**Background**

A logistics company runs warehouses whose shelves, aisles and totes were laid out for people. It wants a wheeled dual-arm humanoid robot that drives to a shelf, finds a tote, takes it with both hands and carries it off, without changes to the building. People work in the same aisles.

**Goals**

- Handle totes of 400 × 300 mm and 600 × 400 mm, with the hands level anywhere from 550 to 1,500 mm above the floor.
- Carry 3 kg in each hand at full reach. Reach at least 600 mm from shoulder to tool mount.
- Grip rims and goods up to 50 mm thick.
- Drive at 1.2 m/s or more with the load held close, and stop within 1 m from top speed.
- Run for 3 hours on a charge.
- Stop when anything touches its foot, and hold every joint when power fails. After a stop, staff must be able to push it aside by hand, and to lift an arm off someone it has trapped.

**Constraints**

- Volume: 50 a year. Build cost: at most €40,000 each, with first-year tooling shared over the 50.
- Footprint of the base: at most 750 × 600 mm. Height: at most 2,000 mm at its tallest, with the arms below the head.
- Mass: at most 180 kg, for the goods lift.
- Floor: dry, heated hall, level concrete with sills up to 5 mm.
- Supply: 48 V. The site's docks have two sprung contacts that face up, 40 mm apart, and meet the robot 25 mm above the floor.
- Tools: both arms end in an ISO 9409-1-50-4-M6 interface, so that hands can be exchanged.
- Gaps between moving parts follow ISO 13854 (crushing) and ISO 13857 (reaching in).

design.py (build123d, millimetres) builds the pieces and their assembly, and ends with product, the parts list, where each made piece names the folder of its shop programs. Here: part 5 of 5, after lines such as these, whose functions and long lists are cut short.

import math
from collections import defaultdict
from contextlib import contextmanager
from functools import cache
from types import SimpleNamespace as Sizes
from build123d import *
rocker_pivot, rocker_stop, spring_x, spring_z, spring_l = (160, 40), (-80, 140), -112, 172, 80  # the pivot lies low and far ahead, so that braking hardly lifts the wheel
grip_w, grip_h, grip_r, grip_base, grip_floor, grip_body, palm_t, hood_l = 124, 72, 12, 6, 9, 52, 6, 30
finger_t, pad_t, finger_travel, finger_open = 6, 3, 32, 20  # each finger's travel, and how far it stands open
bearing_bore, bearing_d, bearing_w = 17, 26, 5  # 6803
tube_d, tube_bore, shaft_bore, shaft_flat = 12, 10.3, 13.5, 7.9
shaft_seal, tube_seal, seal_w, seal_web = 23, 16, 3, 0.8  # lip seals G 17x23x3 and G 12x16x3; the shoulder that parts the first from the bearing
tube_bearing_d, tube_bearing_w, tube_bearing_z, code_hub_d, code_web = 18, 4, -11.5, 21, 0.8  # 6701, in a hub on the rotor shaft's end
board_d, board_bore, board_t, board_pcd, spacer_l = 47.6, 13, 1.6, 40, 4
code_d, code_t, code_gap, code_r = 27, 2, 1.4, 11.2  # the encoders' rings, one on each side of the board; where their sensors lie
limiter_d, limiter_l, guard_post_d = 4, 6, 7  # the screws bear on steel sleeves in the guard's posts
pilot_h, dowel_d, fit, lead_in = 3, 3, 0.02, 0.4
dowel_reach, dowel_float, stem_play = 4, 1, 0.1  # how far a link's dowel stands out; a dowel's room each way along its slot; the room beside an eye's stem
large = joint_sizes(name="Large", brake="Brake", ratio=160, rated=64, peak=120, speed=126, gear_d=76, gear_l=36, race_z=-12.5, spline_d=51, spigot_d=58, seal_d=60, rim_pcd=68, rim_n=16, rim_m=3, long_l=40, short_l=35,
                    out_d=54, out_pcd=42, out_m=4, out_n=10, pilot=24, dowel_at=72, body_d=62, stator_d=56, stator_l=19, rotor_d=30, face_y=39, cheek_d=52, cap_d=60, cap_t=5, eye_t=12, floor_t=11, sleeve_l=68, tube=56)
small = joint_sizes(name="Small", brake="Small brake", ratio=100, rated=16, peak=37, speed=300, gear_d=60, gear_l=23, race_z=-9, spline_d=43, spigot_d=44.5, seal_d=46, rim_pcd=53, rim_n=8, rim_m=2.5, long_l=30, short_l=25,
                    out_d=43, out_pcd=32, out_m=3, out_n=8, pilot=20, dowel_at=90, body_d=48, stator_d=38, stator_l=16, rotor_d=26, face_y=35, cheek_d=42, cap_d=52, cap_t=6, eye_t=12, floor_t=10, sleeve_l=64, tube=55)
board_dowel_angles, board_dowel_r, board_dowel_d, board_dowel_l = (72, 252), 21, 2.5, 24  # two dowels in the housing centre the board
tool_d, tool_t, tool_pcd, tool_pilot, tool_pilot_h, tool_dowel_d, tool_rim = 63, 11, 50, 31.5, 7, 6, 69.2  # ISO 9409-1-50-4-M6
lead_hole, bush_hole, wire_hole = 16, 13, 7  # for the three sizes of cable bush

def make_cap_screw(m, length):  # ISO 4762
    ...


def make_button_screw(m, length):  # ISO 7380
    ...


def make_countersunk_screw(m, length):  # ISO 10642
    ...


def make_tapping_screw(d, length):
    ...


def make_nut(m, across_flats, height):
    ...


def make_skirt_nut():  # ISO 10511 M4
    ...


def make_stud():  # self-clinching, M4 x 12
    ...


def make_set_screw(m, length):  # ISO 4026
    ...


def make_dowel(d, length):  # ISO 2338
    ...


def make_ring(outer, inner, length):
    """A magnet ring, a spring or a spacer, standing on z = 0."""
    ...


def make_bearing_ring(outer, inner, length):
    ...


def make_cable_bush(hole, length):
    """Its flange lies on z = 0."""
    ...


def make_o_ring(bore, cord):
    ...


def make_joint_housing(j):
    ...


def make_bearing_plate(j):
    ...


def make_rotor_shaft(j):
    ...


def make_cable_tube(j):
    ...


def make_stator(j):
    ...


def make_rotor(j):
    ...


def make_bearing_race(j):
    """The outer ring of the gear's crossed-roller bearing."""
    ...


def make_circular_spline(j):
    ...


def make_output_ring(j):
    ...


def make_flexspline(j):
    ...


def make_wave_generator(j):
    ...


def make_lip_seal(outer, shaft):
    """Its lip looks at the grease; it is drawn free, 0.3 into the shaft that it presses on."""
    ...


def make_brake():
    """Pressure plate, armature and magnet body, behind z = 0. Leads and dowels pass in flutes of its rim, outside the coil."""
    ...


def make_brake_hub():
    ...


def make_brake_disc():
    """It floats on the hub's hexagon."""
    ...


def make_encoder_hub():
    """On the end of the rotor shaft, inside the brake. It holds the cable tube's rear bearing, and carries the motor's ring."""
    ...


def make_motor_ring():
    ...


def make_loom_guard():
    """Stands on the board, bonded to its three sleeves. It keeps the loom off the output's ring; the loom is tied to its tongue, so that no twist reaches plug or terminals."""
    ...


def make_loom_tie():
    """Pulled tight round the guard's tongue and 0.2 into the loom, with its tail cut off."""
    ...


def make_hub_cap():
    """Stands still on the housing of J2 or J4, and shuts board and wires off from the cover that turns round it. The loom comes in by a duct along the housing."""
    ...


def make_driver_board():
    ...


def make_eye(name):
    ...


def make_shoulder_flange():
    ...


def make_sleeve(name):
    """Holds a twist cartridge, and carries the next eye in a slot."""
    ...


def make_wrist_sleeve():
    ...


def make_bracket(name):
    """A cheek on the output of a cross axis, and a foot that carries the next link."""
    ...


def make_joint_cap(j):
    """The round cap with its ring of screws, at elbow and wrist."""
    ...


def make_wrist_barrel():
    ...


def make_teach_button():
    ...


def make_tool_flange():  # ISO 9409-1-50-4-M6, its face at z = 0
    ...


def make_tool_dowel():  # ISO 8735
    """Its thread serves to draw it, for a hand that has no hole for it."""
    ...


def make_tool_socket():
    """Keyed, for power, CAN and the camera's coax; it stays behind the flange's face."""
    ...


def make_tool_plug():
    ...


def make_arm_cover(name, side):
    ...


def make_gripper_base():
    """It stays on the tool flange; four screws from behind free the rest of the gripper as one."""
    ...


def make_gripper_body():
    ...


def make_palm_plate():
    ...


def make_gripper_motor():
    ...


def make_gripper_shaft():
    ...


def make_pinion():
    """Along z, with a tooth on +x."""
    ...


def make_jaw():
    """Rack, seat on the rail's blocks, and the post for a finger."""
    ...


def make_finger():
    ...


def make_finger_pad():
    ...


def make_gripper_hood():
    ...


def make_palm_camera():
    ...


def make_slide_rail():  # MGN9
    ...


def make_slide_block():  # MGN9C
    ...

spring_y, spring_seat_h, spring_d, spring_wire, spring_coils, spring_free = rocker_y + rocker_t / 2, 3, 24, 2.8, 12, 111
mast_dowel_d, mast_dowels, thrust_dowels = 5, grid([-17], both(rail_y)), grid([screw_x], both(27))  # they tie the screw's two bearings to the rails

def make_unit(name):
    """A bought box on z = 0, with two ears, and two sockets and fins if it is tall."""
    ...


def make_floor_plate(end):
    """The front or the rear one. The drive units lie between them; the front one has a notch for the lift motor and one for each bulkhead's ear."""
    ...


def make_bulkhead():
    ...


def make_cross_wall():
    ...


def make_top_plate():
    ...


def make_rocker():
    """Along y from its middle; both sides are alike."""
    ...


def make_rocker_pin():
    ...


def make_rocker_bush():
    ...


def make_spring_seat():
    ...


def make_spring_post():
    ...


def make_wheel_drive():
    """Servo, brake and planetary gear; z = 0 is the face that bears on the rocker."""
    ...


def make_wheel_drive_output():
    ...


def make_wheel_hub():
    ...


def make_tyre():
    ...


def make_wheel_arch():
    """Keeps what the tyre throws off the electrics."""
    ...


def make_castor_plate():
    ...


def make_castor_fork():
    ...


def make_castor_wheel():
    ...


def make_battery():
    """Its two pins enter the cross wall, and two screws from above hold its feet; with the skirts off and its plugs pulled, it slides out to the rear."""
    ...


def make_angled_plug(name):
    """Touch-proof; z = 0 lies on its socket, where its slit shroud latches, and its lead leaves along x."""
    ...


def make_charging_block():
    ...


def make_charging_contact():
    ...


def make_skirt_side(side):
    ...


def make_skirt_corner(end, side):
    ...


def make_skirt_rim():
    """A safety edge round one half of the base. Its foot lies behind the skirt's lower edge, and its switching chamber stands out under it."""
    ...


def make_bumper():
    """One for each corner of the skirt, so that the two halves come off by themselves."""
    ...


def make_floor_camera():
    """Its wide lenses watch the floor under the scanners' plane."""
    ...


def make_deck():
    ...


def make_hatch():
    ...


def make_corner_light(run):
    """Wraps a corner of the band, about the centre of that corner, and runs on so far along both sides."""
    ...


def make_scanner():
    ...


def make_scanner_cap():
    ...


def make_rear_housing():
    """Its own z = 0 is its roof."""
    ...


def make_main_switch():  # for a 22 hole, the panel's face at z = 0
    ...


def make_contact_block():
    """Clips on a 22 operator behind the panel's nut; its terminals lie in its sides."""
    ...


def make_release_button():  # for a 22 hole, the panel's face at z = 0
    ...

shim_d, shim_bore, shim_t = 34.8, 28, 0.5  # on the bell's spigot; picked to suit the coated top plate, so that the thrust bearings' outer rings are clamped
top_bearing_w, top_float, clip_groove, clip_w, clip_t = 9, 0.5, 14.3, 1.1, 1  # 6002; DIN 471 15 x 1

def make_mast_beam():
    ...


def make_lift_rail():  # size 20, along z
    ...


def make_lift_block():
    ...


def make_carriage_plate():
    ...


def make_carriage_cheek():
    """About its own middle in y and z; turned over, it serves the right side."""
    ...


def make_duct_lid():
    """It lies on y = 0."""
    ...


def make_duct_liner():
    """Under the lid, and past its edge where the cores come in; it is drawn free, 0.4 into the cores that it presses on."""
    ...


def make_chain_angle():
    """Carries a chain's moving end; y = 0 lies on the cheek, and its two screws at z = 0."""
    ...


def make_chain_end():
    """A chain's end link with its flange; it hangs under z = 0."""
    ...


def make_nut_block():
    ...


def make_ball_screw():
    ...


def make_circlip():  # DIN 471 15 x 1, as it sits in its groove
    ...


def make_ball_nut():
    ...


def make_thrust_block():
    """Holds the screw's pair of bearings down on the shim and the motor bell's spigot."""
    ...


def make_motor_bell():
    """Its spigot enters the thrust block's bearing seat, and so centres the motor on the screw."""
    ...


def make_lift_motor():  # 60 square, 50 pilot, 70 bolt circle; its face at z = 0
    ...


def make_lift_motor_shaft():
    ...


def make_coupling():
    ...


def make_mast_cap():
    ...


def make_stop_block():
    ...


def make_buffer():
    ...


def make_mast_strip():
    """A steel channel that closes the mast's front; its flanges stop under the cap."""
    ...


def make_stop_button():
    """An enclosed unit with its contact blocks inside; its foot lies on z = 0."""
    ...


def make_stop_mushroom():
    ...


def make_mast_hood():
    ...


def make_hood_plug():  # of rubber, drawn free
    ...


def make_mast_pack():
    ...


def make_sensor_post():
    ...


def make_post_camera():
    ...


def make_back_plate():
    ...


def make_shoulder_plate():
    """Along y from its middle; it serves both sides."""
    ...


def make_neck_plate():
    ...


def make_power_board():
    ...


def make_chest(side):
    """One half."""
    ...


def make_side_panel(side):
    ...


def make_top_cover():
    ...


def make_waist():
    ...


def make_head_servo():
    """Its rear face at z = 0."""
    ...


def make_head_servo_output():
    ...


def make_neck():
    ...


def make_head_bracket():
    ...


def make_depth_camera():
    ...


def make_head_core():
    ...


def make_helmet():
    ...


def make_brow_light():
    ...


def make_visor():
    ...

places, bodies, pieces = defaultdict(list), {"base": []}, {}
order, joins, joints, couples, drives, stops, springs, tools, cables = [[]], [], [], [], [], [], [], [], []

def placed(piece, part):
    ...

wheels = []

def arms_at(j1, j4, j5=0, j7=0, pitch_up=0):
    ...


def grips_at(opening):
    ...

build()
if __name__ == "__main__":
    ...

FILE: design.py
    assembly = Compound(children=[
        *placed("Bulkhead", make_bulkhead()),  # Bulkhead
        *placed("Cross wall", make_cross_wall()),  # Cross wall
        *placed("Cap screw M6x25", make_cap_screw(6, 25)),  # Cap screw M6x25
        *placed("Rear floor plate", make_floor_plate(-1)),  # Rear floor plate
        *placed("Wide cable bush", make_cable_bush(lead_hole, 7.9)),  # Wide cable bush
        *placed("Cap screw M6x35", make_cap_screw(6, 35)),  # Cap screw M6x35
        *placed("Front floor plate", make_floor_plate(1)),  # Front floor plate
        *placed("Cap screw M6x20", make_cap_screw(6, 20)),  # Cap screw M6x20
        *placed("Castor plate", make_castor_plate()),  # Castor plate
        *placed("Castor fork", make_castor_fork()),  # Castor fork
        *placed("Castor wheel", make_castor_wheel()),  # Castor wheel
        *placed("Cap screw M6x12", make_cap_screw(6, 12)),  # Cap screw M6x12
        *placed("Charging block", make_charging_block()),  # Charging block
        *placed("Charging contact", make_charging_contact()),  # Charging contact
        *placed("Cap screw M4x12", make_cap_screw(4, 12)),  # Cap screw M4x12
        *placed("Contactor", make_unit("Contactor")),  # Contactor
        *placed("Cap screw M4x10", make_cap_screw(4, 10)),  # Cap screw M4x10
        *placed("Main fuse", make_unit("Main fuse")),  # Main fuse
        *placed("Fuse block", make_unit("Fuse block")),  # Fuse block
        *placed("Brake chopper", make_unit("Brake chopper")),  # Brake chopper
        *placed("Inertial unit", make_unit("Inertial unit")),  # Inertial unit
        *placed("Rocker", make_rocker()),  # Rocker
        *placed("Rocker bush", make_rocker_bush()),  # Rocker bush
        *placed("Wheel drive", make_wheel_drive()),  # Wheel drive
        *placed("Wheel drive output", make_wheel_drive_output()),  # Wheel drive output
        *placed("Cap screw M6x16", make_cap_screw(6, 16)),  # Cap screw M6x16
        *placed("Spring seat", make_spring_seat()),  # Spring seat
        *placed("Rocker pin", make_rocker_pin()),  # Rocker pin
        *placed("Cap screw M8x35", make_cap_screw(8, 35)),  # Cap screw M8x35
        *placed("Wheel arch", make_wheel_arch()),  # Wheel arch
        *placed("Button screw M4x10", make_button_screw(4, 10)),  # Button screw M4x10
        *placed("Wheel hub", make_wheel_hub()),  # Wheel hub
        *placed("Tyre", make_tyre()),  # Tyre
        *placed("Wheel spring", make_ring(spring_d, spring_d - 2 * spring_wire, spring_l)),  # Wheel spring
        *placed("Top plate", make_top_plate()),  # Top plate
        *placed("Spring post", make_spring_post()),  # Spring post
        *placed("Countersunk screw M6x20", make_countersunk_screw(6, 20)),  # Countersunk screw M6x20
        *placed("Ball screw", make_ball_screw()),  # Ball screw
        *placed("Ball nut", make_ball_nut()),  # Ball nut
        *placed("Thrust block", make_thrust_block()),  # Thrust block
        *placed("Mast dowel", make_dowel(mast_dowel_d, 16)),  # Mast dowel
        *placed("Thrust bearing outer ring", make_bearing_ring(35, 21.8, 11)),  # Thrust bearing outer ring
        *placed("Thrust bearing inner ring", make_bearing_ring(21.4, 15, 11)),  # Thrust bearing inner ring
        *placed("Lock nut", make_nut(15, 21, 7)),  # Lock nut
        *placed("Thrust shim", make_ring(shim_d, shim_bore, shim_t)),  # Thrust shim
        *placed("Motor bell", make_motor_bell()),  # Motor bell
        *placed("Cap screw M5x40", make_cap_screw(5, 40)),  # Cap screw M5x40
        *placed("Lift motor", make_lift_motor()),  # Lift motor
        *placed("Lift motor shaft", make_lift_motor_shaft()),  # Lift motor shaft
        *placed("Coupling", make_coupling()),  # Coupling
        *placed("Cap screw M3x12", make_cap_screw(3, 12)),  # Cap screw M3x12
        *placed("Cap screw M5x16", make_cap_screw(5, 16)),  # Cap screw M5x16
        *placed("Mast beam", make_mast_beam()),  # Mast beam
        *placed("Small cable bush", make_cable_bush(wire_hole, palm_t)),  # Small cable bush
        *placed("Lift rail", make_lift_rail()),  # Lift rail
        *placed("Limit switch", make_unit("Limit switch")),  # Limit switch
        *placed("Stop block", make_stop_block()),  # Stop block
        *placed("Buffer", make_buffer()),  # Buffer
        *placed("Cap screw M8x25", make_cap_screw(8, 25)),  # Cap screw M8x25
        *placed("Deck", make_deck()),  # Deck
        *placed("Front light", make_corner_light(16)),  # Front light
        *placed("Rear light", make_corner_light(52)),  # Rear light
        *placed("Floor camera", make_floor_camera()),  # Floor camera
        *placed("Battery", make_battery()),  # Battery
        *placed("Battery plug", make_angled_plug("Battery plug")),  # Battery plug
        *placed("Charge plug", make_angled_plug("Charge plug")),  # Charge plug
        *placed("Signal plug", make_angled_plug("Signal plug")),  # Signal plug
        *placed("Servo driver", make_unit("Servo driver")),  # Servo driver
        *placed("Safety controller", make_unit("Safety controller")),  # Safety controller
        *placed("Converter", make_unit("Converter")),  # Converter
        *placed("Hatch", make_hatch()),  # Hatch
        *placed("Button screw M3x8", make_button_screw(3, 8)),  # Button screw M3x8
        *placed("Skirt side right", make_skirt_side(-1)),  # Skirt side right
        *placed("Stud", make_stud()),  # Stud
        *placed("Skirt nose right", make_skirt_corner(1, -1)),  # Skirt nose right
        *placed("Skirt tail right", make_skirt_corner(-1, -1)),  # Skirt tail right
        *placed("Skirt nut", make_skirt_nut()),  # Skirt nut
        *placed("Skirt rim", make_skirt_rim()),  # Skirt rim
        *placed("Bumper", make_bumper()),  # Bumper

        *placed("Skirt side left", make_skirt_side(1)),  # Skirt side left
        *placed("Skirt nose left", make_skirt_corner(1, 1)),  # Skirt nose left
        *placed("Skirt tail left", make_skirt_corner(-1, 1)),  # Skirt tail left
        *placed("Cap screw M4x16", make_cap_screw(4, 16)),  # Cap screw M4x16
        *placed("Scanner", make_scanner()),  # Scanner
        *placed("Scanner cap", make_scanner_cap()),  # Scanner cap
        *placed("Button screw M4x12", make_button_screw(4, 12)),  # Button screw M4x12
        *placed("Computer", make_unit("Computer")),  # Computer
        *placed("Rear housing", make_rear_housing()),  # Rear housing
        *placed("Main switch", make_main_switch()),  # Main switch
        *placed("Panel nut", make_nut(22, 27, 5)),  # Panel nut
        *placed("Release button", make_release_button()),  # Release button
        *placed("Main switch block", make_contact_block()),  # Main switch block
        *placed("Release button block", make_contact_block()),  # Release button block
        *placed("Button screw M4x16", make_button_screw(4, 16)),  # Button screw M4x16
        *placed("Carriage plate", make_carriage_plate()),  # Carriage plate
        *placed("Carriage cheek", make_carriage_cheek()),  # Carriage cheek
        *placed("Nut block", make_nut_block()),  # Nut block
        *placed("Lift block", make_lift_block()),  # Lift block
        *placed("Cap screw M5x12", make_cap_screw(5, 12)),  # Cap screw M5x12
        *placed("Chain angle", make_chain_angle()),  # Chain angle
        *placed("Narrow cable bush", make_cable_bush(bush_hole, 3)),  # Narrow cable bush
        *placed("Chain end", make_chain_end()),  # Chain end
        *placed("Cap screw M3x6", make_cap_screw(3, 6)),  # Cap screw M3x6
        *placed("Duct lid", make_duct_lid()),  # Duct lid
        *placed("Duct liner", make_duct_liner()),  # Duct liner
        *placed("Button screw M3x6", make_button_screw(3, 6)),  # Button screw M3x6
        *placed("Mast strip", make_mast_strip()),  # Mast strip
        *placed("Mast cap", make_mast_cap()),  # Mast cap
        *placed("Cap screw M3x10", make_cap_screw(3, 10)),  # Cap screw M3x10
        *placed("Top bearing outer ring", make_bearing_ring(32, 20.8, top_bearing_w)),  # Top bearing outer ring
        *placed("Top bearing inner ring", make_bearing_ring(20.4, 15, top_bearing_w)),  # Top bearing inner ring
        *placed("Circlip", make_circlip()),  # Circlip
        *placed("Stop button", make_stop_button()),  # Stop button
        *placed("Stop mushroom", make_stop_mushroom()),  # Stop mushroom
        *placed("Cap screw M4x8", make_cap_screw(4, 8)),  # Cap screw M4x8
        *placed("Wireless router", make_unit("Wireless router")),  # Wireless router
        *placed("Mast pack", make_mast_pack()),  # Mast pack
        *placed("Mast hood", make_mast_hood()),  # Mast hood
        *placed("Hood plug", make_hood_plug()),  # Hood plug
        *placed("Sensor post", make_sensor_post()),  # Sensor post
        *placed("Tapping screw 4.2x19", make_tapping_screw(4.2, 19)),  # Tapping screw 4.2x19
        *placed("Post camera", make_post_camera()),  # Post camera
        *placed("Back plate", make_back_plate()),  # Back plate
        *placed("Board spacer", make_ring(6, 3.2, 6)),  # Board spacer
        *placed("Power board", make_power_board()),  # Power board
        *placed("Cap screw M3x16", make_cap_screw(3, 16)),  # Cap screw M3x16
        *placed("Arm controller", make_unit("Arm controller")),  # Arm controller
        *placed("Speaker", make_unit("Speaker")),  # Speaker
        *placed("Shoulder plate", make_shoulder_plate()),  # Shoulder plate
        *placed("Neck plate", make_neck_plate()),  # Neck plate
        *placed("Head servo", make_head_servo()),  # Head servo
        *placed("Head servo output", make_head_servo_output()),  # Head servo output
        *placed("Cap screw M3x14", make_cap_screw(3, 14)),  # Cap screw M3x14
        *placed("Large housing", make_joint_housing(large)),  # Large housing
        *placed("Board dowel", make_dowel(board_dowel_d, board_dowel_l)),  # Board dowel
        *placed("Rotor bearing outer ring", make_bearing_ring(bearing_d, 20.3, bearing_w)),  # Rotor bearing outer ring
        *placed("Rotor bearing inner ring", make_bearing_ring(19.9, bearing_bore, bearing_w)),  # Rotor bearing inner ring
        *placed("Large stator", make_stator(large)),  # Large stator
        *placed("Large rotor shaft", make_rotor_shaft(large)),  # Large rotor shaft
        *placed("Large rotor", make_rotor(large)),  # Large rotor
        *placed("Large bearing plate", make_bearing_plate(large)),  # Large bearing plate
        *placed("Shaft seal", make_lip_seal(shaft_seal, bearing_bore)),  # Shaft seal
        *placed("Large bearing race", make_bearing_race(large)),  # Large bearing race
        *placed("Large circular spline", make_circular_spline(large)),  # Large circular spline
        *placed("Large output ring", make_output_ring(large)),  # Large output ring
        *placed("Large flexspline", make_flexspline(large)),  # Large flexspline
        *placed("Large wave generator", make_wave_generator(large)),  # Large wave generator
        *placed("Large tube seal", make_lip_seal(tube_seal, tube_d)),  # Large tube seal
        *placed("Large cable tube", make_cable_tube(large)),  # Large cable tube
        *placed("Large gear seal", make_o_ring(large.seal_d, 1)),  # Large gear seal
        *placed("Joint dowel", make_dowel(dowel_d, 2 * dowel_reach)),  # Joint dowel
        *placed("Cap screw M3x35", make_cap_screw(3, 35)),  # Cap screw M3x35
        *placed("Brake", make_brake()),  # Brake
        *placed("Brake disc", make_brake_disc()),  # Brake disc
        *placed("Brake hub", make_brake_hub()),  # Brake hub
        *placed("Encoder hub", make_encoder_hub()),  # Encoder hub
        *placed("Tube bearing outer ring", make_bearing_ring(tube_bearing_d, 14.3, tube_bearing_w)),  # Tube bearing outer ring
        *placed("Tube bearing inner ring", make_bearing_ring(13.9, tube_d, tube_bearing_w)),  # Tube bearing inner ring
        *placed("Motor magnet ring", make_motor_ring()),  # Motor magnet ring
        *placed("Driver spacer", make_ring(4.5, 2.7, spacer_l)),  # Driver spacer
        *placed("Driver board", make_driver_board()),  # Driver board
        *placed("Output magnet ring", make_ring(code_d, tube_d + fit, code_t)),  # Output magnet ring
        *placed("Loom guard", make_loom_guard()),  # Loom guard
        *placed("Guard sleeve", make_ring(limiter_d, 2.7, limiter_l)),  # Guard sleeve
        *placed("Loom tie", make_loom_tie()),  # Loom tie
        *placed("Cap screw M2.5x25", make_cap_screw(2.5, 25)),  # Cap screw M2.5x25
        *placed("Cap screw M3x40", make_cap_screw(3, 40)),  # Cap screw M3x40
        *placed("Side panel right", make_side_panel(-1)),  # Side panel right
        *placed("Button screw M3x16", make_button_screw(3, 16)),  # Button screw M3x16
        *placed("Side panel left", make_side_panel(1)),  # Side panel left
        *placed("Waist", make_waist()),  # Waist
        *placed("Chest left", make_chest(1)),  # Chest left
        *placed("Chest right", make_chest(-1)),  # Chest right
        *placed("Top cover", make_top_cover()),  # Top cover
        *placed("Button screw M3x12", make_button_screw(3, 12)),  # Button screw M3x12
        *placed("Neck", make_neck()),  # Neck
        *placed("Head bracket", make_head_bracket()),  # Head bracket
        *placed("Depth camera", make_depth_camera()),  # Depth camera
        *placed("Head core", make_head_core()),  # Head core
        *placed("Cap screw M3x8", make_cap_screw(3, 8)),  # Cap screw M3x8
        *placed("Helmet", make_helmet()),  # Helmet
        *placed("Visor", make_visor()),  # Visor
        *placed("Brow light", make_brow_light()),  # Brow light
        *placed("Tapping screw 2.9x9.5", make_tapping_screw(2.9, 9.5)),  # Tapping screw 2.9x9.5
        *placed("Shoulder flange", make_shoulder_flange()),  # Shoulder flange
        *placed("Shoulder eye", make_eye("Shoulder")),  # Shoulder eye
        *placed("Cap screw M4x30", make_cap_screw(4, 30)),  # Cap screw M4x30
        *placed("Hub cap", make_hub_cap()),  # Hub cap
        *placed("Button screw M2.5x6", make_button_screw(2.5, 6)),  # Button screw M2.5x6
        *placed("Shoulder cover upper", make_arm_cover("Shoulder", 1)),  # Shoulder cover upper
        *placed("Shoulder cover lower", make_arm_cover("Shoulder", -1)),  # Shoulder cover lower
        *placed("Upper arm sleeve", make_sleeve("Elbow")),  # Upper arm sleeve
        *placed("Elbow eye", make_eye("Elbow")),  # Elbow eye
        *placed("Upper arm cover left", make_arm_cover("Upper arm", 1)),  # Upper arm cover left
        *placed("Upper arm cover right", make_arm_cover("Upper arm", -1)),  # Upper arm cover right
        *placed("Shoulder bracket", make_bracket("Shoulder")),  # Shoulder bracket
        *placed("Cap screw M4x25", make_cap_screw(4, 25)),  # Cap screw M4x25
        *placed("Cap screw M4x20", make_cap_screw(4, 20)),  # Cap screw M4x20
        *placed("Fork cover left", make_arm_cover("Fork", 1)),  # Fork cover left
        *placed("Fork cover right", make_arm_cover("Fork", -1)),  # Fork cover right
        *placed("Forearm sleeve", make_sleeve("Wrist")),  # Forearm sleeve
        *placed("Wrist eye", make_eye("Wrist")),  # Wrist eye
        *placed("Small housing", make_joint_housing(small)),  # Small housing
        *placed("Small stator", make_stator(small)),  # Small stator
        *placed("Small rotor shaft", make_rotor_shaft(small)),  # Small rotor shaft
        *placed("Small rotor", make_rotor(small)),  # Small rotor
        *placed("Small bearing plate", make_bearing_plate(small)),  # Small bearing plate
        *placed("Small bearing race", make_bearing_race(small)),  # Small bearing race
        *placed("Small circular spline", make_circular_spline(small)),  # Small circular spline
        *placed("Small output ring", make_output_ring(small)),  # Small output ring
        *placed("Small flexspline", make_flexspline(small)),  # Small flexspline
        *placed("Small wave generator", make_wave_generator(small)),  # Small wave generator
        *placed("Small tube seal", make_lip_seal(tube_seal, tube_d)),  # Small tube seal
        *placed("Small cable tube", make_cable_tube(small)),  # Small cable tube
        *placed("Small gear seal", make_o_ring(small.seal_d, 1)),  # Small gear seal
        *placed("Small brake", make_brake()),  # Small brake
        *placed("Small brake disc", make_brake_disc()),  # Small brake disc
        *placed("Small brake hub", make_brake_hub()),  # Small brake hub
        *placed("Cap screw M2.5x30", make_cap_screw(2.5, 30)),  # Cap screw M2.5x30
        *placed("Forearm cover left", make_arm_cover("Forearm", 1)),  # Forearm cover left
        *placed("Forearm cover right", make_arm_cover("Forearm", -1)),  # Forearm cover right
        *placed("Elbow bracket", make_bracket("Elbow")),  # Elbow bracket
        *placed("Cap screw M3x18", make_cap_screw(3, 18)),  # Cap screw M3x18
        *placed("Elbow cap", make_joint_cap(large)),  # Elbow cap
        *placed("Elbow cover left", make_arm_cover("Elbow", 1)),  # Elbow cover left
        *placed("Elbow cover right", make_arm_cover("Elbow", -1)),  # Elbow cover right
        *placed("Wrist sleeve", make_wrist_sleeve()),  # Wrist sleeve
        *placed("Wrist bracket", make_bracket("Wrist")),  # Wrist bracket
        *placed("Wrist cap", make_joint_cap(small)),  # Wrist cap
        *placed("Wrist cover left", make_arm_cover("Wrist", 1)),  # Wrist cover left
        *placed("Wrist cover right", make_arm_cover("Wrist", -1)),  # Wrist cover right
        *placed("Wrist barrel", make_wrist_barrel()),  # Wrist barrel
        *placed("Teach button", make_teach_button()),  # Teach button
        *placed("Tool flange", make_tool_flange()),  # Tool flange
        *placed("Tool socket", make_tool_socket()),  # Tool socket
        *placed("Cap screw M2.5x6", make_cap_screw(2.5, 6)),  # Cap screw M2.5x6
        *placed("Tool dowel", make_tool_dowel()),  # Tool dowel
        *placed("Gripper base", make_gripper_base()),  # Gripper base
        *placed("Cap screw M6x14", make_cap_screw(6, 14)),  # Cap screw M6x14
        *placed("Gripper body", make_gripper_body()),  # Gripper body
        *placed("Tool plug", make_tool_plug()),  # Tool plug
        *placed("Palm plate", make_palm_plate()),  # Palm plate
        *placed("Gripper motor", make_gripper_motor()),  # Gripper motor
        *placed("Gripper motor shaft", make_gripper_shaft()),  # Gripper motor shaft
        *placed("Pinion", make_pinion()),  # Pinion
        *placed("Set screw M3x4", make_set_screw(3, 4)),  # Set screw M3x4
        *placed("Finger rail", make_slide_rail()),  # Finger rail
        *placed("Finger block", make_slide_block()),  # Finger block
        *placed("Jaw", make_jaw()),  # Jaw
        *placed("Gripper hood", make_gripper_hood()),  # Gripper hood
        *placed("Palm camera", make_palm_camera()),  # Palm camera
        *placed("Finger", make_finger()),  # Finger
        *placed("Finger pad", make_finger_pad()),  # Finger pad
    ])

    product = {
        "name": "Wheeled two-arm logistics humanoid with lift mast",
        "yearly": 50,
        "pieces": pieces,
        "bodies": bodies,
        "joins": joins,
        "joints": joints,
        "stops": stops,
        "couples": couples,
        "springs": springs,  # each presses its wheel on the floor with 335 N, and the castors carry the rest
        # An arm held level with its payload stays under the rated torque of J1 and J2; their peak speeds it up. The lift carries a little over half its rating
        "drives": drives,
        "tools": tools,
        # The tyres hold 2.2 m/s2 at a friction of 0.6. The base stops on a ramp of 1.5 m/s2, from 1.5 m/s in 1.0 s and 0.76 m, and its drivers hold each wheel to 12 N m
        # With both payloads at full reach and the lift up, the rear castors stay down to 0.7 m/s2 of braking, and the robot stands to 2.3; it then drives at 0.3 m/s at most, on a ramp of 0.6
        "rolls": {"along": [1, 0, 0], "wheels": wheels},
        # Rails
        #   48 V drives, 60 A: battery, 60 A fuse, two contactors in series, fuse block (10 mm2). From its first 30 A fuse (2 x 4 mm2) the three servo drivers and the brake chopper,
        #     from its second the right-hand chain (two cores of 2.5 mm2 a pole) to the power board. The chopper's pre-charge fills the drivers before the contactors close
        #   48 V for each arm, 15 A: the power board's fuse and two 10 A plug contacts a pole, then two wires of AWG 18 and two 9 A terminals a pole from board to board. The arm controller holds an arm to 600 W, which is 12.5 A
        #   48 V controls, 10 A: battery, 10 A fuse, main switch, both converters, and back to the fuse block's minus bar. The main switch's second pole opens the battery's own switch, so that every rail is dead
        #   48 V logic, 2 A: from the main switch by the left-hand chain and the power board's fuse to every joint's board. It feeds no bridge, and keeps controllers, encoders and CAN alive through every stop
        #   48 V release, 1 A: from the main switch through the hold-to-run button to the two wheel brakes alone, so that the base can be pushed
        #   48 V charging, 20 A: from the charging block to the battery's own charge port, which is dead until the dock answers
        #     The pack is charged to 56 V and the chopper switches at 57.5; every board has a 58 V suppressor that clamps under the 100 V of its semiconductors
        #   24 V safety, 6 A: converter 1, for the safety controller, the contactors' coils, the scanners, the safety edges and safe torque off
        #   24 V logic, 6 A: converter 2, for the computer with its fan, the router, the lights and, by the left-hand chain, the arm controller
        #   24 V head, 2 A: the power board's converter, for the head servos and the brow lights
        #   5 V, 2 A: USB of the computer and the arm controller, for the cameras and the voice module
        # Loads
        #   wheel and lift motors, each with brake and encoder: servo drivers 1, 3 and 2, by an orange hybrid lead; the two limit sensors: driver 2, up the mast's rear cell
        #   servo drivers: the computer sends their demands and reads their odometry by CANopen; each has its own yellow lead for quick stop and safe torque off
        #   J1 to J7: the driver board of each cartridge takes its motor (three leads, 11 A peak), thermistor (white pair) and brake (black pair), and reads both encoder rings;
        #     the loom's grey quad carries CAN, the logic rail and the teach buttons' line, and its yellow pair both channels of safe torque off; it ends at the tool socket, whose plug feeds the gripper's servo
        #   palm camera: the arm controller, by the loom's coax, which also feeds it
        #   head servos and brow lights: power board; depth camera and voice module: arm controller; post camera, floor cameras, both scans, router and inertial unit: computer
        #   stop button, bumpers, rim and the scanners' fields: safety controller, by yellow leads. Near anything that a floor camera sees, and in a turn beside it, the skirt creeps at 0.1 m/s and stops within an edge's 7 mm
        # Stops, of category 1
        #   The safety controller's own wires tell the servo drivers and the arm controller to brake. Safe torque off follows after 0.2 s for arms and lift and 1.2 s for the wheels, and closes their brakes
        #   Only the stop button then opens the contactors too
        # Rescue
        #   Squeezing both teach buttons of a wrist lets that arm's boards lift their brakes; each does so only while its two encoders show that its joint is pushed, and closes it above 10 degrees a second
        #   The lift is wound up by hand through the plug in the mast's hood, with its brake closed, so that it cannot fall back
        "cables": cables,
        "order": order[0],
        "show": [{"move": {"roll": 500, "lift": -190, "head pan": -35, "head tilt": 10, **arms_at(-10, 100, 35, 50), **grips_at(finger_travel - 1)}, "seconds": 1.5},
                 {"move": {"lift": -340, "head pan": 0, "head tilt": 25, **arms_at(40, 50)}, "seconds": 1.1},
                 {"move": grips_at(2), "seconds": 0.6},
                 {"move": {"lift": -160, "head tilt": 5, **arms_at(0, 95, pitch_up=5)}, "seconds": 1.3},
                 {"move": {"roll": 0, "lift": 60, "head pan": 55, "head tilt": 0}, "seconds": 1.5}],
        "spec": {"size": [None, None, 1700], "grams": 155000,
                 "volts": 48, "run_hours": 3, "mates": [[f"Tool flange-{k}", f"PCD {tool_pcd}"] for k in (1, 2)]},
    }
